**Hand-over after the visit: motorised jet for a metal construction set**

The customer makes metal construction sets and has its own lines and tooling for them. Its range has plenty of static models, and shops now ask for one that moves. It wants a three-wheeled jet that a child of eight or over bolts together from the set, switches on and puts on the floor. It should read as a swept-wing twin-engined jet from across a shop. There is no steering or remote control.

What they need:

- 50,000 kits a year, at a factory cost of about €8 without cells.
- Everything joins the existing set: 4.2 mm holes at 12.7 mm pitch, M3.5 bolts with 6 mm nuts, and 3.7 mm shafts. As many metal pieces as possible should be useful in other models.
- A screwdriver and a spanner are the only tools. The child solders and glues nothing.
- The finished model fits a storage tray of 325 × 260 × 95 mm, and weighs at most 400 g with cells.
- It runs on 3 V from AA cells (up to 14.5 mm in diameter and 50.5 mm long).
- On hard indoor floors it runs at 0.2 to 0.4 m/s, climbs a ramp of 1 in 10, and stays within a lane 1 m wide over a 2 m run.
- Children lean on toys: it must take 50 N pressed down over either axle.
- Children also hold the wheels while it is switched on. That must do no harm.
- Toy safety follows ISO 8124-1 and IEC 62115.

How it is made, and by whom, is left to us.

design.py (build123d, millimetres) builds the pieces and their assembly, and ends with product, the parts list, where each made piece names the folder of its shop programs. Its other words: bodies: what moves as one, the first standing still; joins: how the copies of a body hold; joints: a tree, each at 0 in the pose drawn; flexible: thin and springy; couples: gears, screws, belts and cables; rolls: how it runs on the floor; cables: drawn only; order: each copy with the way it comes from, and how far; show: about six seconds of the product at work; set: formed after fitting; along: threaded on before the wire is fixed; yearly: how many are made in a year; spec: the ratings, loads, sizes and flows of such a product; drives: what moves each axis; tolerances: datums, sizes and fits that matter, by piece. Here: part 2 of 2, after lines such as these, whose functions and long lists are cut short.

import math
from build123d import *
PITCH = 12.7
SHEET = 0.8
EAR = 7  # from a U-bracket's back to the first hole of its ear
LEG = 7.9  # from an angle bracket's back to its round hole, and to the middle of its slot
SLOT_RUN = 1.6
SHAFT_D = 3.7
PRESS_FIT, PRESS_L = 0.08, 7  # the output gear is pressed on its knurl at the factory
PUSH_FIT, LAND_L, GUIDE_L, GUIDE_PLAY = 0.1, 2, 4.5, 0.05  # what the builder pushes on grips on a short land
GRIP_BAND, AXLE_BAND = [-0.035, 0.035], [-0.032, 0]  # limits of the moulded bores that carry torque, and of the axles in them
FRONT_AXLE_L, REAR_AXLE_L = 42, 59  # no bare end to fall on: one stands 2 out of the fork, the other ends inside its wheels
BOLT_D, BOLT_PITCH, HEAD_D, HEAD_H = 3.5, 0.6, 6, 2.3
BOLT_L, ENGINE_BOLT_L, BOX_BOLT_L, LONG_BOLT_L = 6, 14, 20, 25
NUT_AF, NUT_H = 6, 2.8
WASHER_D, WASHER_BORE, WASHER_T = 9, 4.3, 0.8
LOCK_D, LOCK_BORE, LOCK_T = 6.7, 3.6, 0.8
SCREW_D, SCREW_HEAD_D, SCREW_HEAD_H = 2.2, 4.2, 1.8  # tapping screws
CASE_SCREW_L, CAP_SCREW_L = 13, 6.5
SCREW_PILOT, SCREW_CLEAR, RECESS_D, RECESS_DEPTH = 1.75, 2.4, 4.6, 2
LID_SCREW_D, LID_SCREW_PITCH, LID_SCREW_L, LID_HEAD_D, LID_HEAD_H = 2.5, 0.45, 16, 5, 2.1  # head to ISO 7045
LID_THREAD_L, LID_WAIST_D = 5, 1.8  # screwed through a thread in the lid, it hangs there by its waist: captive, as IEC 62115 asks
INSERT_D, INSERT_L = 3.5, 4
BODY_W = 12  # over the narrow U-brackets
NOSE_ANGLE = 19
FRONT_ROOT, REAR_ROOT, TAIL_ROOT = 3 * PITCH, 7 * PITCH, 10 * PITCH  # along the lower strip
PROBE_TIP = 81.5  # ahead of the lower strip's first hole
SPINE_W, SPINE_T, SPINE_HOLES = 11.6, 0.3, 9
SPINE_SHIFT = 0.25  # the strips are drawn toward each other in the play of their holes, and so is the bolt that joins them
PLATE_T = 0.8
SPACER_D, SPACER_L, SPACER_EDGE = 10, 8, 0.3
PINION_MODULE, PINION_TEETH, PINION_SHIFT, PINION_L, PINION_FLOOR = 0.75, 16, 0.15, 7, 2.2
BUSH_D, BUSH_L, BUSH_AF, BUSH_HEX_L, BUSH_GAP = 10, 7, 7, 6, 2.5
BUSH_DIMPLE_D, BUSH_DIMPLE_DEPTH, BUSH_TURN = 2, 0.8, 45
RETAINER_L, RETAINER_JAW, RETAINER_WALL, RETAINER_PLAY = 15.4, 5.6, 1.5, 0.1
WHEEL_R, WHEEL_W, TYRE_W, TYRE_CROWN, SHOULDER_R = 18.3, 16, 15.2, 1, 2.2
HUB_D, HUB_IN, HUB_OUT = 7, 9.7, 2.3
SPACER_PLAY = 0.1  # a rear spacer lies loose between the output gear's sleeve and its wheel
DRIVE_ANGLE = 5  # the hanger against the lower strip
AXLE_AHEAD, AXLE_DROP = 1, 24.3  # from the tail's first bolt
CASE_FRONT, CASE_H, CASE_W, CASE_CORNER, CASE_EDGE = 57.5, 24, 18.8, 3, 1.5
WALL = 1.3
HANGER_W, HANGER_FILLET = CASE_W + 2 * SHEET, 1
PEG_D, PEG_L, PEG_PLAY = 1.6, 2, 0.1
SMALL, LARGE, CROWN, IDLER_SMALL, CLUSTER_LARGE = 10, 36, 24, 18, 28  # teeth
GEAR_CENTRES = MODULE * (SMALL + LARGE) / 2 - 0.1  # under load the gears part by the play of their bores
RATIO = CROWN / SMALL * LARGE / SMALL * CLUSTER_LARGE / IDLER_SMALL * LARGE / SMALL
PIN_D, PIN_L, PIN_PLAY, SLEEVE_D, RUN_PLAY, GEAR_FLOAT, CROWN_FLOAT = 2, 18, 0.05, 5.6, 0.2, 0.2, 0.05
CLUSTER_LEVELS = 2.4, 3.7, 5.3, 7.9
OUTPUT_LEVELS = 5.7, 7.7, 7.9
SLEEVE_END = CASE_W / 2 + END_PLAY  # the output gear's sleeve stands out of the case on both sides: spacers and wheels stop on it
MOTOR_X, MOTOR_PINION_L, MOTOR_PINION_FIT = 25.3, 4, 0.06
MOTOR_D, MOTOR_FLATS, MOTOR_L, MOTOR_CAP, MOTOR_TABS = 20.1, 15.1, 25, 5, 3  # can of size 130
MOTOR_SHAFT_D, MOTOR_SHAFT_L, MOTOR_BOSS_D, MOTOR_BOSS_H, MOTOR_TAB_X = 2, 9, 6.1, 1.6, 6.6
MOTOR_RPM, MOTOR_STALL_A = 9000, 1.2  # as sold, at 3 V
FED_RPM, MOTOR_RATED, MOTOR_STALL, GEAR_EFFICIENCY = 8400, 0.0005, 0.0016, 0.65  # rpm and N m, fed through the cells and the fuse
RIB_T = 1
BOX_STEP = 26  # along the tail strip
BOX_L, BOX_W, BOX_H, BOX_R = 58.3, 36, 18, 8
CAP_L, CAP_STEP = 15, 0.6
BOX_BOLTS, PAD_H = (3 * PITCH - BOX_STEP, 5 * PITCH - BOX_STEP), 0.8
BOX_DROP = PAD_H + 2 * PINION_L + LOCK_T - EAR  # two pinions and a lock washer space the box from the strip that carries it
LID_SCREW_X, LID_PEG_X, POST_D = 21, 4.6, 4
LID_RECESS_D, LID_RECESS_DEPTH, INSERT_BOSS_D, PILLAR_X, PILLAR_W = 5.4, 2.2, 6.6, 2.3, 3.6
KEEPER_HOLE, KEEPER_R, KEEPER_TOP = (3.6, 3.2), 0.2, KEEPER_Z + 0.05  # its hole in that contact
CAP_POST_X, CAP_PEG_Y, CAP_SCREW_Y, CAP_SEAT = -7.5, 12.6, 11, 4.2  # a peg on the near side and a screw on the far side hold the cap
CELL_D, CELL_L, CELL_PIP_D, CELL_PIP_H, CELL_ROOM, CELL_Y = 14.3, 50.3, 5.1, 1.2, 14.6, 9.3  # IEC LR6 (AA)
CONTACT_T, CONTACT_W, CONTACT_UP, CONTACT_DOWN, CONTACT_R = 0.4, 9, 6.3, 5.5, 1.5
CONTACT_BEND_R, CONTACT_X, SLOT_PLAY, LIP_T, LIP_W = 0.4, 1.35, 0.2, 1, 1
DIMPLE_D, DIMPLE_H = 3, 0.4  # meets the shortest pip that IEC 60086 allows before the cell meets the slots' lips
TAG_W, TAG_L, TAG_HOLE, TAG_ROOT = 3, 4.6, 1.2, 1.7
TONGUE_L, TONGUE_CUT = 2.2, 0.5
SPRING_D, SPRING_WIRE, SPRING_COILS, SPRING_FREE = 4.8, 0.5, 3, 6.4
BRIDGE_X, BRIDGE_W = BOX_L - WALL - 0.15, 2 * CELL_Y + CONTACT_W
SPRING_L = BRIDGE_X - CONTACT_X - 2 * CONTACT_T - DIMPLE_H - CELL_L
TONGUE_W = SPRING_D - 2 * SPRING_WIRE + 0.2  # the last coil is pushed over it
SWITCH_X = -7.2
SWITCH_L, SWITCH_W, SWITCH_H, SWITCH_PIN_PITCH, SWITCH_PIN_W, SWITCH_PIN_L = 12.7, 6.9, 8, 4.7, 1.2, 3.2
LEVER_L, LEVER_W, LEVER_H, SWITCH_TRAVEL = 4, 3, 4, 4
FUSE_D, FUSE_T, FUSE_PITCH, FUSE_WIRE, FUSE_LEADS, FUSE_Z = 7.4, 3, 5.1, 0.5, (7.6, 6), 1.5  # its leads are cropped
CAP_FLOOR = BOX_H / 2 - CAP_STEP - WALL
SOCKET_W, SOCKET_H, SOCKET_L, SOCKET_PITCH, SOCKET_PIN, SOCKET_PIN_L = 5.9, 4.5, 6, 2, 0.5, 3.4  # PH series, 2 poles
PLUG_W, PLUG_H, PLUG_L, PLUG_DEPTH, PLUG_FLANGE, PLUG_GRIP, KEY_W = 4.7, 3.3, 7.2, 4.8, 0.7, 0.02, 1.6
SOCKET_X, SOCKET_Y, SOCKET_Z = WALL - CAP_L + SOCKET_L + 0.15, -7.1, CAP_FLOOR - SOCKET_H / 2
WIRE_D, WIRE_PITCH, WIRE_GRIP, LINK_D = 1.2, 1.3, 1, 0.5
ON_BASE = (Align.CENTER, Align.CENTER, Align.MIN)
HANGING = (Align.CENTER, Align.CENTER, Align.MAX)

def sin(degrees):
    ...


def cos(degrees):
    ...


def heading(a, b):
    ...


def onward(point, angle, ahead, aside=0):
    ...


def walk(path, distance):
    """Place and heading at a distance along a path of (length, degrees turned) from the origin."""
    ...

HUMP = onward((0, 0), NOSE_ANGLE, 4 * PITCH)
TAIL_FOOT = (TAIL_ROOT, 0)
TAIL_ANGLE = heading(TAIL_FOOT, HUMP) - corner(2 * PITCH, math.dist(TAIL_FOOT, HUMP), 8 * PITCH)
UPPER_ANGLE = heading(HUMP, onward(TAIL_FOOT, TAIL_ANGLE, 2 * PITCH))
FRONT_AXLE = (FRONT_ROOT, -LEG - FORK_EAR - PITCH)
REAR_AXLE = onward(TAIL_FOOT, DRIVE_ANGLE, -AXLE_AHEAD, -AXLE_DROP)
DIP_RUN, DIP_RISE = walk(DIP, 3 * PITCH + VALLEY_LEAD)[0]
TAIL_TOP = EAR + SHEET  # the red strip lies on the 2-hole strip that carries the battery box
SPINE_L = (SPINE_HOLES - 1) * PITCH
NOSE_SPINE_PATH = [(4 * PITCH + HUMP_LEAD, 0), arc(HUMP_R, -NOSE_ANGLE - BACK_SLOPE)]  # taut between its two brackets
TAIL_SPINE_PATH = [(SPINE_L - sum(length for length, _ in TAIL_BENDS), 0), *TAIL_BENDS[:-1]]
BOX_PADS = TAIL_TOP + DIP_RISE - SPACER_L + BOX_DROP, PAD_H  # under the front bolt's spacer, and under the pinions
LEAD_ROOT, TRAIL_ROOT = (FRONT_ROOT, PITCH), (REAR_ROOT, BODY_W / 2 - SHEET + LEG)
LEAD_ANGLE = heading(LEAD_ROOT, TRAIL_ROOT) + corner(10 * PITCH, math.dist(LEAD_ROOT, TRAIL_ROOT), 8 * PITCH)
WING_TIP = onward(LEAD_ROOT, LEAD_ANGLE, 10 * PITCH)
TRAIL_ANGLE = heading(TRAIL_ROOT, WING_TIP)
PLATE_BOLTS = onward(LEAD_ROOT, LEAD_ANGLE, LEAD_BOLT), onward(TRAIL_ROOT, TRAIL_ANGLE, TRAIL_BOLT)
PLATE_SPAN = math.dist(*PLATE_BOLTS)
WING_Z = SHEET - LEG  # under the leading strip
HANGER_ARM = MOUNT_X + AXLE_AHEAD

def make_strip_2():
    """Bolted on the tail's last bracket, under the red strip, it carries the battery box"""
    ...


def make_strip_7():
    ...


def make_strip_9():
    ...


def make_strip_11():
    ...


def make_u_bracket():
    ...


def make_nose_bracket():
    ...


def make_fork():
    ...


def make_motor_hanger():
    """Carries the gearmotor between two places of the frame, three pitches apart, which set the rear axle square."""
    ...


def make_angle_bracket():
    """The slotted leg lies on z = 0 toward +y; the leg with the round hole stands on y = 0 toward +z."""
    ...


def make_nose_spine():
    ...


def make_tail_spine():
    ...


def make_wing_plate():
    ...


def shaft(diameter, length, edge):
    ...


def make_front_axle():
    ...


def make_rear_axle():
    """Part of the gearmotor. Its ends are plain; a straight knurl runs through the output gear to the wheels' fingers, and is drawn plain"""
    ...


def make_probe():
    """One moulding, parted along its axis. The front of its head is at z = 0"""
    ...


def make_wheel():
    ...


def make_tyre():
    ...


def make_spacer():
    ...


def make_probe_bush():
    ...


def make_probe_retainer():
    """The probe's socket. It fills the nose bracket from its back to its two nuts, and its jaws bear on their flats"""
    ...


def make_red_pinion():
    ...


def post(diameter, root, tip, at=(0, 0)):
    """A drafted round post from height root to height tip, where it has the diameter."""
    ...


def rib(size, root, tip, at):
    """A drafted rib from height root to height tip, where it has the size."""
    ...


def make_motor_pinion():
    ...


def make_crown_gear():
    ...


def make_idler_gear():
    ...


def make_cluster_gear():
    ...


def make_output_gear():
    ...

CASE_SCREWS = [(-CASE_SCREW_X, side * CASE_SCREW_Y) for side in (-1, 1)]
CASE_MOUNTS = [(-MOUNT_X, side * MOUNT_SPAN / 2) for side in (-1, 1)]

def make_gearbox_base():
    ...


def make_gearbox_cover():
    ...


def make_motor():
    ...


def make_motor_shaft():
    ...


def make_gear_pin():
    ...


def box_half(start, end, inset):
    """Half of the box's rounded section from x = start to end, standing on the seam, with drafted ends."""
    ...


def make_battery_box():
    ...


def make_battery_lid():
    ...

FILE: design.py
def make_switch_cap():
    peg, screw = (CAP_POST_X, CAP_PEG_Y), (CAP_POST_X, -CAP_SCREW_Y)
    under_socket = SOCKET_H / 2 - SOCKET_Z + 0.05
    with BuildPart() as room:
        add(box_half(WALL - CAP_L, 1, CAP_STEP + WALL))
        with BuildSketch(Plane.XY.offset(CAP_FLOOR)):  # a low frame locates the switch
            with Locations((SWITCH_X, 0)):
                Rectangle(SWITCH_W + SLOT_PLAY + 2 * WALL, SWITCH_L + SLOT_PLAY + 2 * WALL)
                Rectangle(SWITCH_W + SLOT_PLAY, SWITCH_L + SLOT_PLAY, mode=Mode.SUBTRACT)
        extrude(amount=-1.5, mode=Mode.SUBTRACT)
        add(post(POST_D - 1.6, BOX_H / 2, 0, peg), mode=Mode.SUBTRACT)
        add(post(RECESS_D + 2.4, BOX_H / 2, CAP_SEAT - WALL, screw), mode=Mode.SUBTRACT)
        for side in (-1, 1):  # stops under the solder tags keep the plus and minus contacts in their slots
            add(rib((RIB_T, TAG_W), BOX_H / 2, CONTACT_DOWN + 0.05, (-0.7, side * CELL_Y)), mode=Mode.SUBTRACT)
    with BuildPart() as part:
        add(box_half(-CAP_L, 0, CAP_STEP))
        add(room.part, mode=Mode.SUBTRACT)
        with Locations((SWITCH_X, 0, CAP_FLOOR)):
            Box(LEVER_W + 1, LEVER_L + SWITCH_TRAVEL + 1, 4 * WALL, mode=Mode.SUBTRACT)
        add(post(PEG_D - 0.05, 0, -PEG_L, peg))
        add(rib((WALL - 0.2, PLUG_W), 0, under_socket, (WALL / 2 - CAP_L, -SOCKET_Y)))  # closes the notch under the plug
        for side in (-1, 1):  # two ribs keep the socket in its seat
            add(rib((2.6, RIB_T), CAP_FLOOR + 0.1, under_socket, (WALL - CAP_L + 0.9, side * (PLUG_W - RIB_T - 0.4) / 2 - SOCKET_Y)))
        add(post(RECESS_D, BOX_H / 2, CAP_SEAT, screw), mode=Mode.SUBTRACT)
        with Locations((*screw, CAP_SEAT)):
            Cylinder(SCREW_CLEAR / 2, 2 * WALL, mode=Mode.SUBTRACT)
    return part.part


def contact(width, tag, tongue_x=None, dimple_x=None):
    """A contact plate on z = 0 with the cell toward +z. A solder tag folds back at its -y edge, a tongue holds a spring, a dimple meets a pip.
    The bridge has no tag, and a hole for the box's hook."""
    outer = CONTACT_BEND_R + CONTACT_T
    low = TAG_ROOT - CONTACT_DOWN if tag else -CONTACT_DOWN
    with BuildPart() as part:
        with BuildSketch():
            with Locations((0, (CONTACT_UP + low) / 2)):
                RectangleRounded(width, CONTACT_UP - low, CONTACT_R)
            if not tag:
                with Locations((0, KEEPER_TOP)):
                    RectangleRounded(*KEEPER_HOLE, KEEPER_R, align=(Align.CENTER, Align.MAX), mode=Mode.SUBTRACT)
            if tongue_x is not None:
                with Locations((tongue_x, outer - CONTACT_T / 2 + TONGUE_CUT)):
                    Rectangle(TONGUE_W + 2 * TONGUE_CUT, TONGUE_L + 2 * TONGUE_CUT, align=(Align.CENTER, Align.MAX), mode=Mode.SUBTRACT)
        extrude(amount=CONTACT_T)
        if dimple_x is not None:
            for z, mode in ((CONTACT_T, Mode.ADD), (0, Mode.SUBTRACT)):
                with Locations((dimple_x, 0, z)):
                    Cone(DIMPLE_D / 2 + DIMPLE_H, DIMPLE_D / 2, DIMPLE_H, align=ON_BASE, mode=mode)
        if tag:
            with BuildSketch(Plane.YZ) as section:
                Polygon((low, 0), (low, CONTACT_T), (-CONTACT_DOWN, CONTACT_T), (-CONTACT_DOWN, -TAG_L), (CONTACT_T - CONTACT_DOWN, -TAG_L), (CONTACT_T - CONTACT_DOWN, 0), align=None)
                fillet(section.vertices().sort_by_distance((-CONTACT_DOWN, CONTACT_T, 0))[0], outer)
                fillet(section.vertices().sort_by_distance((CONTACT_T - CONTACT_DOWN, 0, 0))[0], CONTACT_BEND_R)
            extrude(amount=TAG_W / 2, both=True)
            with Locations(Location((0, -CONTACT_DOWN, TAG_W / 2 - TAG_L), (90, 0, 0))):
                Cylinder(TAG_HOLE / 2, 4 * CONTACT_T, mode=Mode.SUBTRACT)
        if tongue_x is not None:
            root, half = outer + TONGUE_CUT, CONTACT_T / 2
            with BuildSketch(Plane.YZ.offset(tongue_x)) as section:
                Polygon((root, 0), (root, CONTACT_T), (half, CONTACT_T), (half, TONGUE_L), (-half, TONGUE_L), (-half, 0), align=None)
                fillet(section.vertices().sort_by_distance((-half, 0, 0))[0], outer)
                fillet(section.vertices().sort_by_distance((half, CONTACT_T, 0))[0], CONTACT_BEND_R)
            extrude(amount=TONGUE_W / 2, both=True)
    return part.part


def make_plus_contact():
    return contact(CONTACT_W, True, dimple_x=0)


def make_minus_contact():
    return contact(CONTACT_W, True, tongue_x=0)


def make_bridge_contact():
    return contact(BRIDGE_W, False, tongue_x=-CELL_Y, dimple_x=CELL_Y)


def make_cell_spring():
    """The room that its coils take with a cell in place"""
    with BuildPart() as part:
        Cylinder(SPRING_D / 2, SPRING_L, align=ON_BASE)
        Cylinder(SPRING_D / 2 - SPRING_WIRE, SPRING_L, align=ON_BASE, mode=Mode.SUBTRACT)
    return part.part


def make_cell():
    with BuildPart() as part:
        add(shaft(CELL_D, CELL_L - CELL_PIP_H, 0.4))
        Cylinder(CELL_PIP_D / 2, CELL_L, align=ON_BASE)
    return part.part


def make_switch():
    with BuildPart() as part:
        Box(SWITCH_L - 0.4, SWITCH_W - 0.4, SWITCH_H, align=ON_BASE)
        with Locations((0, 0, SWITCH_H)):
            Box(SWITCH_L, SWITCH_W, SWITCH_H - 0.8, align=HANGING)  # steel frame
            Box(LEVER_L + SWITCH_TRAVEL + 0.2, LEVER_W + 0.2, 2, mode=Mode.SUBTRACT)
        with GridLocations(SWITCH_PIN_PITCH, 0, 3, 1):
            Box(SWITCH_PIN_W, 0.4, SWITCH_PIN_L, align=HANGING)
    return part.part


def make_switch_lever():
    with BuildPart() as part:
        with Locations((-SWITCH_TRAVEL / 2, 0, SWITCH_H + LEVER_H)):
            Box(LEVER_L, LEVER_W, LEVER_H + 0.95, align=HANGING)
    return part.part


def make_fuse():
    """A coated disc across x, with its two leads toward -z."""
    with BuildPart() as part:
        Cylinder(FUSE_D / 2, FUSE_T, rotation=(0, 90, 0))
        fillet(part.edges().filter_by(GeomType.CIRCLE), 1)
        for side, length in zip((1, -1), FUSE_LEADS):
            with Locations((0, side * FUSE_PITCH / 2, 0)):
                Cylinder(FUSE_WIRE / 2, length, align=HANGING)
    return part.part


def plug_outline(less=0):
    """The plug's section, with the key that lets it in one way round."""
    with BuildSketch() as outline:
        Rectangle(PLUG_W - less, PLUG_H)
        Rectangle(KEY_W, SOCKET_H / 2, align=(Align.CENTER, Align.MIN))
    return outline.sketch


def make_socket():
    """Its mouth looks toward +z. The contacts inside are left out"""
    with BuildPart() as part:
        Box(SOCKET_W, SOCKET_H, SOCKET_L, align=ON_BASE)
        with BuildSketch(Plane.XY.offset(SOCKET_L)):
            add(plug_outline(PLUG_GRIP))
        extrude(amount=-PLUG_DEPTH, mode=Mode.SUBTRACT)
        with GridLocations(SOCKET_PITCH, 0, 2, 1):
            Box(SOCKET_PIN, SOCKET_PIN, SOCKET_PIN_L, align=HANGING)
    return part.part


def make_plug():
    with BuildPart() as part:
        extrude(plug_outline(), amount=PLUG_L)
        chamfer(part.edges().group_by(Axis.Z)[0], 0.2)
        with Locations((0, 0, PLUG_L)):
            Box(SOCKET_W, SOCKET_H, PLUG_FLANGE, align=HANGING)  # the flange that it is pulled by
            with GridLocations(SOCKET_PITCH, 0, 2, 1):
                Box(WIRE_D + 0.2, WIRE_D + 0.6, 2, align=HANGING, mode=Mode.SUBTRACT)
    return part.part


# ======== Fasteners
def pan_screw(diameter, length, head_d, head_h, point):
    with BuildPart() as part:
        Cylinder(head_d / 2, head_h, align=ON_BASE)
        fillet(part.edges().filter_by(GeomType.CIRCLE).sort_by(Axis.Z)[-1], 0.65 * head_h)
        Cylinder(diameter / 2, length, align=HANGING)
        chamfer(part.edges().filter_by(GeomType.CIRCLE).sort_by(Axis.Z)[0], point)
        for plane in (Plane.XZ, Plane.YZ):  # cross recess
            with BuildSketch(plane):
                Polygon((-0.35 * head_d, head_h), (-0.12 * head_d, 0.3 * head_h), (0.12 * head_d, 0.3 * head_h), (0.35 * head_d, head_h), align=None)
            extrude(amount=0.07 * head_d, both=True, mode=Mode.SUBTRACT)
    return part.part


def make_bolt():
    return pan_screw(BOLT_D, BOLT_L, HEAD_D, HEAD_H, 0.4)


def make_engine_bolt():
    return pan_screw(BOLT_D, ENGINE_BOLT_L, HEAD_D, HEAD_H, 0.4)


def make_box_bolt():
    return pan_screw(BOLT_D, BOX_BOLT_L, HEAD_D, HEAD_H, 0.4)


def make_long_bolt():
    return pan_screw(BOLT_D, LONG_BOLT_L, HEAD_D, HEAD_H, 0.4)


def make_case_screw():
    return pan_screw(SCREW_D, CASE_SCREW_L, SCREW_HEAD_D, SCREW_HEAD_H, 0.7)


def make_cap_screw():
    return pan_screw(SCREW_D, CAP_SCREW_L, SCREW_HEAD_D, SCREW_HEAD_H, 0.7)


def make_lid_screw():
    with BuildPart() as part:
        add(pan_screw(LID_SCREW_D, LID_SCREW_L, LID_HEAD_D, LID_HEAD_H, 0.3))
        with BuildSketch():  # the waist, on which it slides in the lid
            Circle(LID_SCREW_D)
            Circle(LID_WAIST_D / 2, mode=Mode.SUBTRACT)
        extrude(amount=LID_THREAD_L - LID_SCREW_L, mode=Mode.SUBTRACT)
    return part.part


def make_insert():
    with BuildPart() as part:
        Cylinder(INSERT_D / 2, INSERT_L, align=HANGING)
        Cylinder(LID_SCREW_D / 2, INSERT_L, align=HANGING, mode=Mode.SUBTRACT)
    return part.part


def make_nut():
    with BuildPart() as part:
        with BuildSketch():
            RegularPolygon(NUT_AF / 2, 6, major_radius=False)
        extrude(amount=NUT_H)
        with BuildSketch(Plane.XZ):  # the thread, and a chamfer on both faces
            Polygon((BOLT_D / 2, 0), (NUT_AF / 2 - 0.1, 0), (NUT_AF / 2 + 0.6, 0.4), (NUT_AF / 2 + 0.6, NUT_H - 0.4), (NUT_AF / 2 - 0.1, NUT_H), (BOLT_D / 2, NUT_H), align=None)
        revolve(axis=Axis.Z, mode=Mode.INTERSECT)
    return part.part


def make_washer():
    with BuildPart() as part:
        Cylinder(WASHER_D / 2, WASHER_T, align=ON_BASE)
        Cylinder(WASHER_BORE / 2, WASHER_T, align=ON_BASE, mode=Mode.SUBTRACT)
    return part.part


def make_lock_washer():
    """As pressed flat under its bolt."""
    with BuildPart() as part:
        with BuildSketch():
            Circle(LOCK_D / 2)
            Circle(LOCK_BORE / 2, mode=Mode.SUBTRACT)
            Rectangle(LOCK_D, 0.3, align=(Align.MIN, Align.CENTER), mode=Mode.SUBTRACT)
        extrude(amount=LOCK_T)
    return part.part


# ======== Where everything stands
NEAR, FAR = SIDES = -1, 1  # the far side mirrors the near one
FLIP = Rot(180, 0, 0)


def slanted(point, angle):
    return Pos(point[0], 0, point[1]) * Rot(0, -angle, 0)


def outward(frame, x, y, side):
    """A place at y from the middle, with its z pointing out of that side."""
    return frame * Pos(x, side * y, 0) * Rot(-90 * side, 0, 0)


def facing(frame, origin, x_dir, z_dir):
    return frame * Plane(origin, x_dir=x_dir, z_dir=z_dir).location


def on_wing(point, z, side, angle=0):
    return LOWER * Pos(point[0], side * point[1], z) * Rot(0, 0, side * angle)


LOWER = Pos(0, 0, WHEEL_R) * slanted(REAR_AXLE, heading(FRONT_AXLE, REAR_AXLE)).inverse()  # the rear axle stands over the origin
NOSE = LOWER * slanted((0, 0), NOSE_ANGLE)
UPPER = LOWER * slanted(HUMP, UPPER_ANGLE)
TAIL = LOWER * slanted(TAIL_FOOT, TAIL_ANGLE)
DRIVE = LOWER * slanted(TAIL_FOOT, DRIVE_ANGLE)
GEARBOX = outward(DRIVE * Pos(0, 0, -AXLE_DROP), -AXLE_AHEAD, 0, FAR)
GEAR_PIN = GEARBOX * Pos(-GEAR_CENTRES, 0, 0)
MOTOR = facing(GEARBOX, (-MOTOR_X, 0, 0), (0, 1, 0), (1, 0, 0))
FRONT_HUB = outward(LOWER * slanted(FRONT_AXLE, 0), 0, 0, FAR)
REAR_SPACERS = [outward(DRIVE * Pos(0, 0, -AXLE_DROP), -AXLE_AHEAD, SLEEVE_END + SPACER_PLAY, side) for side in SIDES]
WHEELS = [FRONT_HUB * Rot(0, 0, 15), *[place * Pos(0, 0, SPACER_L + HUB_IN) * Rot(0, 0, 5) for place in REAR_SPACERS]]
FRONT_SPACERS = [FRONT_HUB * Pos(0, 0, z) for z in (-HUB_IN - SPACER_L, HUB_OUT, HUB_OUT + SPACER_L)]
NOSE_END = facing(NOSE, (-2 * PITCH - EAR, 0, 0), (0, 0, 1), (1, 0, 0))
NOSE_SPINE = NOSE * Pos(SPINE_SHIFT, 0, EAR)
TAIL_SPINE = TAIL * Pos(6 * PITCH - SPINE_SHIFT, 0, TAIL_TOP + SPINE_T / 2) * slanted(*walk(TAIL_SPINE_PATH, SPINE_L)).inverse() * Pos(0, 0, -SPINE_T / 2)
SPINE_JOINT = NOSE_SPINE * Pos(0, 0, SPINE_T / 2) * slanted(*walk(NOSE_SPINE_PATH, SPINE_L + SPINE_SHIFT)) * Pos(0, 0, SPINE_T / 2)
BOX = TAIL * Pos(BOX_STEP, 0, -BOX_DROP - BOX_H / 2)
BOX_STACK = TAIL * Pos(5 * PITCH, 0, PAD_H - BOX_DROP)
SWITCH = facing(BOX, (SWITCH_X, 0, SWITCH_H - CAP_FLOOR), (0, -1, 0), (0, 0, -1))
SOCKET = facing(BOX, (SOCKET_X, SOCKET_Y, SOCKET_Z), (0, 1, 0), (-1, 0, 0))
PLUG = SOCKET * Pos(0, 0, SOCKET_L - PLUG_DEPTH)
MINUS_CONTACT, PLUS_CONTACT = (facing(BOX, (CONTACT_X, side * CELL_Y, 0), (0, 1, 0), (1, 0, 0)) for side in SIDES)
TAG_X = CONTACT_X + TAG_W / 2 - TAG_L  # the holes of the solder tags
FUSE = BOX * Pos(TAG_X, CELL_Y - FUSE_PITCH / 2 + (TAG_HOLE - FUSE_WIRE) / 2 - 0.02, FUSE_Z)  # one lead lies in the plus contact's hole
BRIDGE = facing(BOX, (BRIDGE_X, 0, 0), (0, -1, 0), (-1, 0, 0))
SPRINGS = [MINUS_CONTACT * Pos(0, 0, CONTACT_T), BRIDGE * Pos(-CELL_Y, 0, CONTACT_T)]
ENGINE_X = PLATE_BOLTS[0][0] - LEG + SLOT_RUN / 2
ENGINES = [facing(LOWER, (ENGINE_X, side * PLATE_BOLTS[0][1], WING_Z - LEG), (0, 0, 1), (-1, 0, 0)) for side in SIDES]
PLATE_MIDDLE = onward(PLATE_BOLTS[0], heading(*PLATE_BOLTS), PLATE_SPAN / 2)
WING_PLATES = [on_wing(PLATE_MIDDLE, WING_Z + SHEET, side, heading(*PLATE_BOLTS)) * Rot(0, 0, 90 - 90 * side) for side in SIDES]
INNER, OUTER = BODY_W / 2, BODY_W / 2 + SHEET  # inner faces of the long strips, and of the nose and tail strips

ANGLE_BRACKETS = [
    *[facing(LOWER, (FRONT_ROOT, side * (INNER - SHEET), -LEG), (side, 0, 0), (0, 0, 1)) for side in SIDES],
    *[facing(LOWER, (REAR_ROOT, side * (INNER - SHEET), -LEG - SHEET), (-side, 0, 0), (0, side, 0)) for side in SIDES],  # slot upright: the trailing strip passes under the leading one
    *[facing(TAIL, (6 * PITCH, side * INNER, -LEG), (side, 0, 0), (0, 0, 1)) for side in SIDES],  # tailplanes
    *[facing(LOWER, (ENGINE_X, side * PLATE_BOLTS[0][1], WING_Z), (0, 1, 0), (0, 0, -1)) for side in SIDES],
]

# Each short bolt: the place of its head, and the thickness that it clamps.
BOLTS = {
    ("hanger", 0): (DRIVE * Pos(0, 0, -EAR - SHEET) * FLIP, 2 * SHEET),
    ("nose spine", 0): (NOSE * Pos(0, 0, EAR + SPINE_T), SPINE_T + SHEET),
    ("hump spine", 0): (NOSE * Pos(4 * PITCH, 0, EAR + SPINE_T), SPINE_T + SHEET),
    ("back spine", 0): (SPINE_JOINT, 2 * SPINE_T),
    ("tail spine", 0): (TAIL * Pos(6 * PITCH, 0, TAIL_TOP + SPINE_T), SPINE_T + 2 * SHEET),
}
for side in SIDES:
    BOLTS |= {
        ("nose tip", side): (outward(NOSE, -PITCH, OUTER + SHEET, side), 2 * SHEET),
        ("nose foot", side): (outward(NOSE, 0, OUTER + SHEET, side), 3 * SHEET),
        ("hump", side): (outward(NOSE, 4 * PITCH, OUTER + SHEET, side), 3 * SHEET),
        ("front angle", side): (outward(LOWER, FRONT_ROOT, OUTER, side), 2 * SHEET),
        ("rear angle", side): (outward(LOWER, REAR_ROOT, OUTER, side), 3 * SHEET),
        ("tail foot", side): (outward(DRIVE, 0, OUTER + SHEET, side), 3 * SHEET),
        ("tail knee", side): (outward(TAIL, 2 * PITCH, OUTER + SHEET, side), 2 * SHEET),
        ("tail tip", side): (outward(TAIL, 6 * PITCH, OUTER + SHEET, side), 3 * SHEET),
        ("front root", side): (on_wing(LEAD_ROOT, WING_Z + SHEET, side), 3 * SHEET),
        ("rear root", side): (on_wing(TRAIL_ROOT, WING_Z, side), 2 * SHEET),
        ("wing tip", side): (on_wing(WING_TIP, WING_Z + SHEET, side), 2 * SHEET),
        ("plate front", side): (on_wing(PLATE_BOLTS[0], WING_Z + SHEET + PLATE_T, side, 30), PLATE_T + 2 * SHEET),
        ("plate rear", side): (on_wing(PLATE_BOLTS[1], WING_Z + SHEET + PLATE_T, side), PLATE_T + WASHER_T + SHEET),
    }
MOUNT_BOLTS = [GEARBOX * Pos(*at, HANGER_W / 2) for at in CASE_MOUNTS]
HANGING_BOLTS = [TAIL * Pos(3 * PITCH, 0, TAIL_TOP + SPINE_T + DIP_RISE), TAIL * Pos(5 * PITCH, 0, TAIL_TOP + SPINE_T)]
NUTS = {
    **{name: place * Pos(0, 0, -grip) * FLIP for name, (place, grip) in BOLTS.items()},
    **{("engine", side): place * Pos(0, 0, SPACER_L + PINION_FLOOR) for side, place in zip(SIDES, ENGINES)},
    **{("mount", k): place * Pos(0, 0, -HANGER_W) * FLIP for k, place in enumerate(MOUNT_BOLTS)},
    **{("in box", k): BOX * Pos(x, 0, BOX_H / 2 - WALL + BOX_PADS[k]) * Rot(180, 0, 30) for k, x in enumerate(BOX_BOLTS)},
}
WASHERS = [on_wing(PLATE_BOLTS[1], WING_Z, side) for side in SIDES]


# ======== Wiring, order of assembly and motion
def point(frame, *xyz):
    return [round(v, 3) for v in (frame * Pos(*xyz)).position]


def way(frame, *xyz):
    return [round(v, 5) for v in (frame * Pos(Vector(*xyz).normalized())).position - frame.position]


def via(frame, xyz, direction):
    return ["frame", point(frame, *xyz), way(frame, *direction)]


# The twin lead from its plug to the gearmotor: x, y, z along the lower strip, and its heading in the side view.
# It runs in the hanger's channel, over the gearmotor, and has its slack in a loop between the lower strips.
LEAD_RUN = [
    (130, -6.4, -10.2, 180), (120, -6, -10.8, 185), (100, -5, -12.5, 185), (85, -2.8, -13.7, 180), (75, -0.5, -9.5, 142),
    (65, 1.5, -4.8, 180), (57.5, 3.5, -10, 245), (57, 4.5, -17.5, 288), (62, 3, -25.2, 318),
]


def lead(offset):
    """One core of the twin lead, from the plug to its terminal on the motor; offset 1 is the red one."""
    aside = offset * WIRE_PITCH / 2
    run = [(onward((x, z), angle, 0, -aside), y, angle) for x, y, z, angle in LEAD_RUN]
    return [
        via(PLUG, (offset * SOCKET_PITCH / 2, 0, PLUG_L - 2), (0, 0, 1)),
        via(PLUG, (offset * SOCKET_PITCH / 2, 0, PLUG_L + 0.5), (0, 0, 1)),
        *[via(LOWER, (x, y, z), (cos(angle), 0, sin(angle))) for (x, z), y, angle in run],
        via(GEARBOX, (-CASE_FRONT - 0.3, aside, 0), (1, 0, 0)),
        via(GEARBOX, (WALL - CASE_FRONT - 0.3, aside, 0), (1, 0, 0)),
        via(GEARBOX, (-MOTOR_X - MOTOR_L - MOTOR_TABS + 1, offset * (MOTOR_TAB_X - 0.3), 0), (0, offset, 0)),
    ]


def put(names, frame, direction, travel=60):
    return {"put": [names] if isinstance(names, str) else names, "from": way(frame, *direction), "travel": travel}


def put_round(name, *moves):
    """A piece that comes in by several straight moves, each (frame, direction, length), from its place outward."""
    return {"put": [name], "path": [[round(v * length, 3) for v in way(frame, *direction)] for frame, direction, length in moves]}


def nut(*name):
    return f"Nut-{list(NUTS).index(name) + 1}"


def bolt(*name):
    return f"Bolt-{list(BOLTS).index(name) + 1}"


def fasten(name, side=0, nut_from=None):
    """The bolt goes in and its nut is run on; where there is no room behind, the nut is held in place first."""
    place = BOLTS[name, side][0]
    if nut_from:
        return [put(nut(name, side), *nut_from), put(bolt(name, side), place, UP)]
    return [put(bolt(name, side), place, UP), put(nut(name, side), place, DOWN)]


UP, DOWN, AHEAD, BEHIND = (0, 0, 1), (0, 0, -1), (-1, 0, 0), (1, 0, 0)


def side_steps(side):
    """Bolting one side frame to the brackets between the two."""
    k, out = SIDES.index(side) + 1, (0, side, 0)
    return [
        put(f"Strip 9-{k}", LOWER, out),
        put([f"Strip 7-{k}", f"Strip 7-{k + 2}"], LOWER, out),
        *fasten("tail foot", side, (DRIVE, UP)),
        *fasten("nose foot", side, (NOSE, DOWN)),
        *fasten("hump", side, (NOSE, DOWN)),
        *fasten("tail knee", side, (TAIL, UP)),
    ]


def wing_steps(side):
    k = SIDES.index(side) + 1
    engine = ENGINES[k - 1]
    return [
        {"group": f"engine {k}", "steps": [
            {"put": [f"Angle bracket-{k + 6}"]},
            put(f"Engine bolt-{k}", engine, DOWN),
            put(f"Spacer-{k + 5}", engine, UP),
            put(f"Red pinion-{k}", engine, UP),
            put(nut("engine", side), engine, UP)]},
        {"group": f"wing {k}", "steps": [
            {"put": [f"Strip 9-{k + 2}"]},
            put(f"Strip 11-{k + 2}", LOWER, UP),
            *fasten("wing tip", side),
            put(f"Washer-{k}", LOWER, UP),
            put(f"Wing plate-{k}", LOWER, UP),
            *fasten("plate rear", side),
            put(f"@engine {k}", LOWER, DOWN),
            *fasten("plate front", side)]},
        put(f"@wing {k}", LOWER, (0, side, 0)),
        *fasten("rear root", side),
    ]


def pressing(group, steps):
    return {"group": group, "steps": [{"put": steps[0]}, *steps[1:]]}


ORDER = [
    pressing("motor", [["Motor-1", "Motor shaft-1"], put("Motor pinion-1", MOTOR, UP)]),
    pressing("gearmotor", [
        ["Gearbox base-1"],
        *[put(name, GEARBOX, UP) for name in ("Gear pin-1", "Crown gear-1", "Idler gear-1", "@motor", "Cluster gear-1", "Output gear-1", "Gearbox cover-1")],
        put(["Case screw-1", "Case screw-2"], GEARBOX, UP),
        put("Rear axle-1", GEARBOX, DOWN, 90)]),
    pressing("plus", [["Plus contact-1"], put("Fuse-1", BOX, UP)]),
    pressing("minus", [["Minus contact-1"], put("Cell spring-1", SPRINGS[0], UP)]),
    pressing("bridge", [["Bridge contact-1"], put("Cell spring-2", SPRINGS[1], UP)]),
    pressing("box", [
        ["Battery box-1"],
        put("Insert-1", BOX, UP),
        *[put(names, BOX, DOWN) for names in ("@plus", "@minus", "@bridge", "Socket-1", ["Switch-1", "Switch lever-1"], "Switch cap-1", "Cap screw-1")]]),
    pressing("spaced box", [
        ["@box"],
        put([nut("in box", 0), nut("in box", 1)], TAIL, DOWN),
        *[put(name, TAIL, UP) for name in ("Spacer-8", "Red pinion-3", "Red pinion-4", "Lock washer-3")]]),
    pressing("hanger", [["U-bracket-3"], put("Motor hanger-1", DRIVE, DOWN), *fasten("hanger")]),
    *[pressing(f"rail {k + 1}", [[f"Strip 11-{k + 1}"], put(f"Angle bracket-{k + 1}", LOWER, (0, -side, 0)), *fasten("front angle", side)]) for k, side in enumerate(SIDES)],
    pressing("nose spine", [["Nose spine-1"], put(["U-bracket-1", "U-bracket-2"], NOSE, DOWN), *fasten("nose spine"), *fasten("hump spine")]),
    pressing("tail spine", [["Tail spine-1"], put("Strip 2-1", TAIL, DOWN), put("U-bracket-4", TAIL, DOWN), *fasten("tail spine")]),
    pressing("nose", [["Nose bracket-1"], put("Probe retainer-1", NOSE, BEHIND), put([nut("nose tip", side) for side in SIDES], NOSE, BEHIND)]),
    pressing("probe", [["Probe-1"], put("Probe bush-1", NOSE, BEHIND)]),
    {"put": ["@rail 1"]},
    *[put(name, LOWER, (0, FAR, 0)) for name in ("Angle bracket-3", "@hanger", "Angle bracket-4", "@rail 2")],
    *[step for side in SIDES for step in fasten("rear angle", side, (LOWER, UP))],
    put("@nose spine", LOWER, UP),
    *side_steps(NEAR),
    *side_steps(FAR),
    put("@nose", NOSE, AHEAD),
    *[put(bolt("nose tip", side), NOSE, (0, side, 0)) for side in SIDES],
    put("@probe", NOSE, AHEAD, 90),
    put_round("@tail spine", (LOWER, BEHIND, 14), (LOWER, UP, 60)),
    put(["Angle bracket-5", "Angle bracket-6"], TAIL, DOWN),
    *[step for side in SIDES for step in fasten("tail tip", side, (TAIL, BEHIND))],
    *fasten("back spine", 0, (LOWER, (0, NEAR, 0))),
    put("@spaced box", TAIL, DOWN),
    put(["Box bolt-1", "Box bolt-2"], TAIL, UP),
    put_round("Plug-1", (BOX, AHEAD, 7), (BOX, DOWN, 60)),  # the gearmotor's lead is laid in the hanger, and the gearmotor closes it in
    put("@gearmotor", DRIVE, DOWN),
    put(["Lock washer-1", "Lock washer-2"], GEARBOX, UP),
    put(["Long bolt-1", "Long bolt-2"], GEARBOX, UP),
    put([nut("mount", 0), nut("mount", 1)], GEARBOX, DOWN),
    *wing_steps(NEAR),
    *wing_steps(FAR),
    *[pressing(f"wheel {k + 1}", [[f"Wheel-{k + 1}"], put(f"Tyre-{k + 1}", place, UP)]) for k, place in enumerate(WHEELS)],
    pressing("front wheel", [["@wheel 1"], put("Spacer-1", FRONT_HUB, DOWN), put("Spacer-2", FRONT_HUB, UP), put("Spacer-3", FRONT_HUB, UP)]),
    pressing("fork", [["Fork-1"], put("@front wheel", LOWER, DOWN), put("Front axle-1", FRONT_HUB, DOWN, 90)]),  # the far ear lies on the table's edge as the axle is pushed through
    put("@fork", LOWER, DOWN),
    *[step for side in SIDES for step in fasten("front root", side, (LOWER, AHEAD))],
    *[put(name, place, UP) for k, place in enumerate(REAR_SPACERS) for name in (f"Spacer-{k + 4}", f"@wheel {k + 2}")],
    put(["Cell-1", "Cell-2"], BOX, DOWN),
    pressing("lid", [["Battery lid-1"], put("Lid screw-1", BOX, DOWN)]),
    put("@lid", BOX, DOWN),
]


def hinge(name, frame):
    return {"name": name, "type": "hinge", "on": "frame", "moves": name, "at": point(frame, 0, 0, 0), "axis": way(frame, *UP)}


def made(folder, material, finish):
    return {"folder": folder, "material": material, "finish": finish}


def held(z, diameter, band):
    """A diameter about the piece's axis that is held to limits of its own."""
    return {"features": [{"at": [0, 0, round(z, 2)], "d": round(diameter, 2), "size": band}]}


def threaded(name, male, start, end, grams, diameter=BOLT_D, pitch=BOLT_PITCH):
    return {"bought": name, "material": "steel", "finish": "nickel", "grams": grams, "threads": [{"male": male, "d": diameter, "pitch": pitch, "from": [0, 0, start], "to": [0, 0, end]}]}


SILVER, RED_PAINT = "#c3c5c7 paint", "#d8322e paint"
RED, BLACK, YELLOW, WHITE = "#d8322e plastic", "#1e1e1e plastic", "#dcb41e plastic", "white plastic"
MOTOR_NAME = f"small brushed DC motor 130, 3 V, {MOTOR_RPM} rpm, {MOTOR_STALL_A} A stalled"
SWITCH_NAME = "slide switch SPDT, 12.7 x 6.9, 4 mm travel, lever 4"

if __name__ == "__main__":
    strip_7, strip_9, strip_11, u_piece, angle_piece = make_strip_7(), make_strip_9(), make_strip_11(), make_u_bracket(), make_angle_bracket()
    wheel, tyre, spacer, pinion, plate = make_wheel(), make_tyre(), make_spacer(), make_red_pinion(), make_wing_plate()
    short_bolt, engine_bolt, box_bolt, long_bolt, case_screw = make_bolt(), make_engine_bolt(), make_box_bolt(), make_long_bolt(), make_case_screw()
    hexagon_nut, washer, lock_washer = make_nut(), make_washer(), make_lock_washer()
    spring, cell = make_cell_spring(), make_cell()
    assembly = Compound(children=[
        *[outward(LOWER, 0, INNER, side) * strip_11 for side in SIDES],  # Strip 11
        *[on_wing(LEAD_ROOT, WING_Z, side, LEAD_ANGLE) * strip_11 for side in SIDES],  # Strip 11
        *[outward(UPPER, 0, INNER, side) * strip_9 for side in SIDES],  # Strip 9
        *[on_wing(TRAIL_ROOT, WING_Z - SHEET, side, TRAIL_ANGLE) * strip_9 for side in SIDES],  # Strip 9
        *[outward(NOSE, -2 * PITCH, OUTER, side) * strip_7 for side in SIDES],  # Strip 7
        *[outward(TAIL, 0, OUTER, side) * strip_7 for side in SIDES],  # Strip 7
        NOSE * Pos(0, 0, EAR) * FLIP * u_piece,  # U-bracket-1
        NOSE * Pos(4 * PITCH, 0, EAR) * FLIP * u_piece,  # U-bracket-2
        DRIVE * Pos(0, 0, -EAR) * u_piece,  # U-bracket-3
        TAIL * Pos(6 * PITCH, 0, EAR) * FLIP * u_piece,  # U-bracket-4
        *[place * angle_piece for place in ANGLE_BRACKETS],  # Angle bracket
        NOSE_END * make_nose_bracket(),  # Nose bracket-1
        LOWER * Pos(FRONT_ROOT, 0, -LEG) * FLIP * make_fork(),  # Fork-1
        DRIVE * Pos(-HANGER_ARM, 0, -EAR) * FLIP * make_motor_hanger(),  # Motor hanger-1

        TAIL * Pos(5 * PITCH, 0, EAR) * make_strip_2(),  # Strip 2-1
        NOSE_SPINE * make_nose_spine(),  # Nose spine-1
        TAIL_SPINE * make_tail_spine(),  # Tail spine-1
        *[place * plate for place in WING_PLATES],  # Wing plate
        NOSE * Pos(-PROBE_TIP, 0, 0) * Rot(0, 90, 0) * make_probe(),  # Probe-1
        NOSE_END * Pos(0, 0, -BUSH_GAP) * Rot(180, 0, -BUSH_TURN) * make_probe_bush(),  # Probe bush-1
        NOSE_END * Pos(0, 0, SHEET + RETAINER_L) * FLIP * make_probe_retainer(),  # Probe retainer-1
        FRONT_HUB * Pos(0, 0, -FRONT_AXLE_L / 2) * make_front_axle(),  # Front axle-1
        GEARBOX * Pos(0, 0, -REAR_AXLE_L / 2) * make_rear_axle(),  # Rear axle-1
        *[place * wheel for place in WHEELS],  # Wheel
        *[place * tyre for place in WHEELS],  # Tyre
        *[place * spacer for place in (*FRONT_SPACERS, *REAR_SPACERS, *ENGINES)],  # Spacer
        BOX * Pos(BOX_BOLTS[0], 0, BOX_H / 2 + BOX_PADS[0]) * spacer,  # Spacer-8
        *[place * Pos(0, 0, SPACER_L) * pinion for place in ENGINES],  # Red pinion
        BOX_STACK * pinion,  # Red pinion-3
        BOX_STACK * Pos(0, 0, 2 * PINION_L) * FLIP * pinion,  # Red pinion-4
        GEARBOX * FLIP * make_gearbox_base(),  # Gearbox base-1
        GEARBOX * make_gearbox_cover(),  # Gearbox cover-1
        MOTOR * make_motor(),  # Motor-1
        MOTOR * make_motor_shaft(),  # Motor shaft-1
        MOTOR * Pos(0, 0, MOTOR_SHAFT_L - MOTOR_PINION_L) * make_motor_pinion(),  # Motor pinion-1
        GEAR_PIN * Pos(0, 0, WALL - CASE_W / 2) * make_gear_pin(),  # Gear pin-1
        GEAR_PIN * make_crown_gear(),  # Crown gear-1
        GEARBOX * make_idler_gear(),  # Idler gear-1
        GEAR_PIN * make_cluster_gear(),  # Cluster gear-1
        GEARBOX * make_output_gear(),  # Output gear-1
        *[GEARBOX * Pos(*at, CASE_W / 2 - RECESS_DEPTH) * case_screw for at in CASE_SCREWS],  # Case screw
        BOX * make_battery_box(),  # Battery box-1
        BOX * FLIP * make_battery_lid(),  # Battery lid-1
        BOX * FLIP * make_switch_cap(),  # Switch cap-1
        BOX * FLIP * Pos(LID_SCREW_X, 0, BOX_H / 2 - LID_RECESS_DEPTH) * make_lid_screw(),  # Lid screw-1
        BOX * Pos(LID_SCREW_X, 0, BOX_H / 2 + PAD_H) * make_insert(),  # Insert-1
        BOX * FLIP * Pos(CAP_POST_X, -CAP_SCREW_Y, CAP_SEAT) * make_cap_screw(),  # Cap screw-1
        PLUS_CONTACT * make_plus_contact(),  # Plus contact-1
        MINUS_CONTACT * make_minus_contact(),  # Minus contact-1
        BRIDGE * make_bridge_contact(),  # Bridge contact-1
        *[place * spring for place in SPRINGS],  # Cell spring
        *[place * Pos(0, 0, SPRING_L) * cell for place in SPRINGS],  # Cell
        FUSE * make_fuse(),  # Fuse-1
        SWITCH * make_switch(),  # Switch-1
        SWITCH * make_switch_lever(),  # Switch lever-1
        SOCKET * make_socket(),  # Socket-1
        PLUG * make_plug(),  # Plug-1
        *[place * short_bolt for place, _ in BOLTS.values()],  # Bolt
        *[place * Pos(0, 0, -SHEET) * FLIP * engine_bolt for place in ENGINES],  # Engine bolt
        *[place * box_bolt for place in HANGING_BOLTS],  # Box bolt
        *[place * Pos(0, 0, LOCK_T) * long_bolt for place in MOUNT_BOLTS],  # Long bolt
        *[place * lock_washer for place in (*MOUNT_BOLTS, BOX_STACK * Pos(0, 0, 2 * PINION_L))],  # Lock washer
        *[place * hexagon_nut for place in NUTS.values()],  # Nut
        *[place * washer for place in WASHERS],  # Washer
    ])

product = {
    "name": "Motorised three-wheeled jet from a metal construction set",
    "yearly": 50000,
    "pieces": {
        "Strip 11": made("strip_11", "steel DC01", SILVER),
        "Strip 9": made("strip_9", "steel DC01", SILVER),
        "Strip 7": made("strip_7", "steel DC01", SILVER),
        "Strip 2": made("strip_2", "steel DC01", SILVER),
        "U-bracket": made("u_bracket", "steel DC01", SILVER),
        "Angle bracket": made("angle_bracket", "steel DC01", SILVER),
        "Nose bracket": made("nose_bracket", "steel DC01", SILVER),
        "Fork": made("fork", "steel DC01", SILVER),
        "Motor hanger": made("motor_hanger", "steel DC01", SILVER),
        "Nose spine": {**made("nose_spine", "steel DC01", RED_PAINT), "flexible": True, "set": True},
        "Tail spine": {**made("tail_spine", "steel DC01", RED_PAINT), "flexible": True, "set": True},
        "Wing plate": made("wing_plate", "PP", "#eaa845 plastic"),
        "Probe": made("probe", "PP", BLACK),
        "Front axle": made("front_axle", "mild steel S235", "nickel"),
        "Rear axle": made("rear_axle", "mild steel S235", "nickel"),
        "Probe bush": made("probe_bush", "PP", BLACK),
        "Probe retainer": made("probe_retainer", "PP", BLACK),
        "Wheel": made("wheel", "ABS", BLACK),
        "Tyre": made("tyre", "TPE", "black rubber"),
        "Spacer": made("spacer", "ABS", BLACK),
        "Red pinion": made("red_pinion", "acetal (POM)", RED),
        "Gearbox base": made("gearbox_base", "ABS", YELLOW),
        "Gearbox cover": made("gearbox_cover", "ABS", YELLOW),
        "Motor pinion": made("motor_pinion", "acetal (POM)", WHITE),
        "Crown gear": made("crown_gear", "acetal (POM)", WHITE),
        "Idler gear": made("idler_gear", "acetal (POM)", WHITE),
        "Cluster gear": made("cluster_gear", "acetal (POM)", WHITE),
        "Output gear": made("output_gear", "acetal (POM)", WHITE),
        "Battery box": made("battery_box", "ABS", BLACK),
        "Battery lid": made("battery_lid", "ABS", BLACK),
        "Switch cap": made("switch_cap", "ABS", RED),
        "Plus contact": made("plus_contact", "steel DC01", "nickel"),
        "Minus contact": made("minus_contact", "steel DC01", "nickel"),
        "Bridge contact": made("bridge_contact", "steel DC01", "nickel"),
        "Cell spring": made("cell_spring", "spring steel", "nickel"),
        "Motor": {"bought": MOTOR_NAME, "material": "steel", "finish": "zinc steel", "grams": 16.6},
        "Motor shaft": {"bought": MOTOR_NAME, "material": "steel", "finish": "steel", "grams": 0.27},
        "Switch": {"bought": SWITCH_NAME, "material": "zinc steel", "finish": "zinc steel", "grams": 1.54},
        "Switch lever": {"bought": SWITCH_NAME, "material": "pom", "finish": "black plastic", "grams": 0.3},
        "Fuse": {"bought": "resettable PTC fuse, radial, holds 0.3 A, trips at 0.6 A, 60 V", "material": "epoxy", "finish": "#d9a520 plastic", "grams": 0.2},
        "Socket": {"bought": "keyed socket, PH series, 2 poles, 2 A, with solder pins", "material": "nylon", "finish": "black plastic", "grams": 0.1},
        "Plug": {"bought": "keyed plug, PH series, 2 poles, 2 A, with crimp contacts", "material": "nylon", "finish": "black plastic", "grams": 0.1},
        "Cell": {"bought": "CELL AA", "grams": 23},
        "Gear pin": {"bought": f"ISO2338 {PIN_D}x{PIN_L}"},
        "Case screw": {"bought": f"TAPPING {SCREW_D}x{CASE_SCREW_L}"},
        "Cap screw": {"bought": f"TAPPING {SCREW_D}x{CAP_SCREW_L}"},
        "Lid screw": threaded(f"captive pan head screw M{LID_SCREW_D}x{LID_SCREW_L}, waisted, cross recess", True, LID_THREAD_L - LID_SCREW_L, -LID_SCREW_L, 0.6, LID_SCREW_D, LID_SCREW_PITCH),
        "Insert": {"bought": f"INSERT M{LID_SCREW_D}x{INSERT_L}"},
        "Bolt": threaded(f"pan head screw JIS B 1111 M3.5x{BOLT_L}, cross recess", True, 0, -BOLT_L, 0.85),
        "Engine bolt": threaded(f"pan head screw JIS B 1111 M3.5x{ENGINE_BOLT_L}, cross recess", True, 0, -ENGINE_BOLT_L, 1.3),
        "Box bolt": threaded(f"pan head screw JIS B 1111 M3.5x{BOX_BOLT_L}, cross recess", True, 0, -BOX_BOLT_L, 1.7),
        "Long bolt": threaded(f"pan head screw JIS B 1111 M3.5x{LONG_BOLT_L}, cross recess", True, 0, -LONG_BOLT_L, 2),
        "Nut": threaded("hexagon nut JIS B 1181 M3.5", False, 0, NUT_H, 0.5),
        "Washer": {"bought": "ISO7089 M4"},
        "Lock washer": {"bought": f"spring lock washer M3.5, DIN 127 B, {LOCK_BORE} x {LOCK_D} x {LOCK_T}", "material": "zinc steel", "finish": "zinc steel", "grams": 0.15},
    },
    "bodies": {
        "frame": ["Strip 11-1"],
        "front wheel": ["Front axle-1", "Wheel-1", "Tyre-1", "Spacer-1", "Spacer-2", "Spacer-3"],
        "rear axle": ["Rear axle-1", "Output gear-1", "Wheel-2", "Wheel-3", "Tyre-2", "Tyre-3", "Spacer-4", "Spacer-5"],
        "cluster": ["Cluster gear-1"],
        "idler": ["Idler gear-1"],
        "crown": ["Crown gear-1"],
        "rotor": ["Motor shaft-1", "Motor pinion-1"],
        "switch": ["Switch lever-1"],
    },
    "joins": [
        *[[f"Tyre-{k}", f"Wheel-{k}", "press"] for k in (1, 2, 3)],
        ["Wheel-1", "Front axle-1", "press"],
        *[[name, "Rear axle-1", "press"] for name in ("Wheel-2", "Wheel-3", "Output gear-1")],
        *[[name, "Probe-1", "press"] for name in ("Probe bush-1", "Probe retainer-1")],
        ["Motor pinion-1", "Motor shaft-1", "press"],
        ["Fuse-1", "Plus contact-1", "solder"],
        ["Cell spring-1", "Minus contact-1", "press"],
        ["Cell spring-2", "Bridge contact-1", "press"],
        ["Bridge contact-1", "Battery box-1", "snap"],
        ["Battery lid-1", "Battery box-1", "snap"],
        ["Insert-1", "Battery box-1", "press"],
        ["Plug-1", "Socket-1", "press"],
    ],
    "joints": [
        hinge("rear axle", GEARBOX),
        hinge("front wheel", FRONT_HUB),
        hinge("cluster", GEAR_PIN * Pos(0, 0, CLUSTER_LEVELS[2])),
        hinge("idler", GEARBOX),
        hinge("crown", GEAR_PIN),
        hinge("rotor", MOTOR),
        {"name": "switch", "type": "slide", "on": "frame", "moves": "switch", "at": point(SWITCH, 0, 0, SWITCH_H / 2), "axis": way(SWITCH, 1, 0, 0), "range": [0, SWITCH_TRAVEL]},
    ],
    "couples": [
        {"follows": "cluster", "drive": "rear axle", "ratio": -LARGE / SMALL, "between": ["Cluster gear-1", "Output gear-1"]},
        {"follows": "idler", "drive": "cluster", "ratio": -CLUSTER_LARGE / IDLER_SMALL, "between": ["Idler gear-1", "Cluster gear-1"]},
        {"follows": "crown", "drive": "idler", "ratio": -LARGE / SMALL, "between": ["Crown gear-1", "Idler gear-1"]},
        {"follows": "rotor", "drive": "crown", "ratio": -CROWN / SMALL, "between": ["Motor pinion-1", "Crown gear-1"]},
    ],
    "drives": [{
        "joint": "rear axle",
        "by": ["Motor-1", "Motor shaft-1"],
        "rated": round(MOTOR_RATED * RATIO * GEAR_EFFICIENCY, 3),
        "peak": round(MOTOR_STALL * RATIO * GEAR_EFFICIENCY, 3),
        "speed": round(FED_RPM * 6 / RATIO),
    }],
    "rolls": {"along": [-1, 0, 0], "wheels": [["front wheel", "Tyre-1"], ["rear axle", "Tyre-2"], ["rear axle", "Tyre-3"]], "driven_by": "rear axle"},
    # One rail: 3 V from two AA cells in series, in 26 AWG wire. The motor takes 0.2 A on a level floor and 0.3 A at rated torque, which the fuse holds.
    # Stalled, its 2.5 ohms, the fuse's 1.1 and the cells' 0.3 pass 0.77 A, and the fuse trips, as it does from 0.6 A.
    # Plus contact, fuse, red link, switch (3 A), bare link, socket and plug (2 A), red lead, motor, white lead, plug and socket, white link, minus contact.
    # The switch is the stop; there is no driver or sensor.
    "cables": [
        {"d": WIRE_D, "finish": "#a81e1e plastic", "through": [
            via(FUSE, (0, -FUSE_PITCH / 2 - FUSE_WIRE / 2, 0.7 - FUSE_LEADS[1]), (0, -1, 1)),
            via(BOX, (-2.5, 1.8, 0.5), (-0.6, -0.6, 1)),
            via(BOX, (SWITCH_X + 0.3, 0, 3.2), (-1, -0.1, 0.1))]},
        {"d": LINK_D, "finish": "nickel", "through": [
            via(SWITCH, (SWITCH_PIN_PITCH, -0.2, 0.4 - SWITCH_PIN_L), (0.4, -1, -0.4)),
            via(SOCKET, (SOCKET_PITCH / 2 + SOCKET_PIN / 2, 0, 0.6 - SOCKET_PIN_L), (-0.4, -0.4, -1))]},
        {"d": WIRE_D, "finish": "#a81e1e plastic", "through": lead(1)},
        {"d": WIRE_D, "finish": WHITE, "through": lead(-1)},
        {"d": WIRE_D, "finish": WHITE, "through": [
            via(SOCKET, (-SOCKET_PITCH / 2, SOCKET_PIN / 2, 0.6 - SOCKET_PIN_L), (0, 1, 0)),
            via(BOX, (TAG_X, -CELL_Y, CONTACT_T - CONTACT_DOWN + 0.1), DOWN)]},
    ],
    "tolerances": {
        "Motor pinion": held(MOTOR_PINION_L / 2, MOTOR_SHAFT_D - MOTOR_PINION_FIT, GRIP_BAND),
        "Output gear": held(OUTPUT_LEVELS[2] - PRESS_L / 2, SHAFT_D - PRESS_FIT, GRIP_BAND),
        "Wheel": held(LAND_L / 2 - HUB_IN, SHAFT_D - PUSH_FIT, GRIP_BAND),
        **{name: held(length / 2, SHAFT_D, AXLE_BAND) for name, length in (("Rear axle", REAR_AXLE_L), ("Front axle", FRONT_AXLE_L))},
    },
    "order": ORDER,
    "show": [
        {"move": {"switch": SWITCH_TRAVEL}, "seconds": 0.8},
        {"move": {"rear axle": -1080}, "seconds": 4.4, "steady": True},
        {"move": {"switch": 0}, "seconds": 0.8},
    ],
    "spec": {"grams": 345, "volts": 3},
}
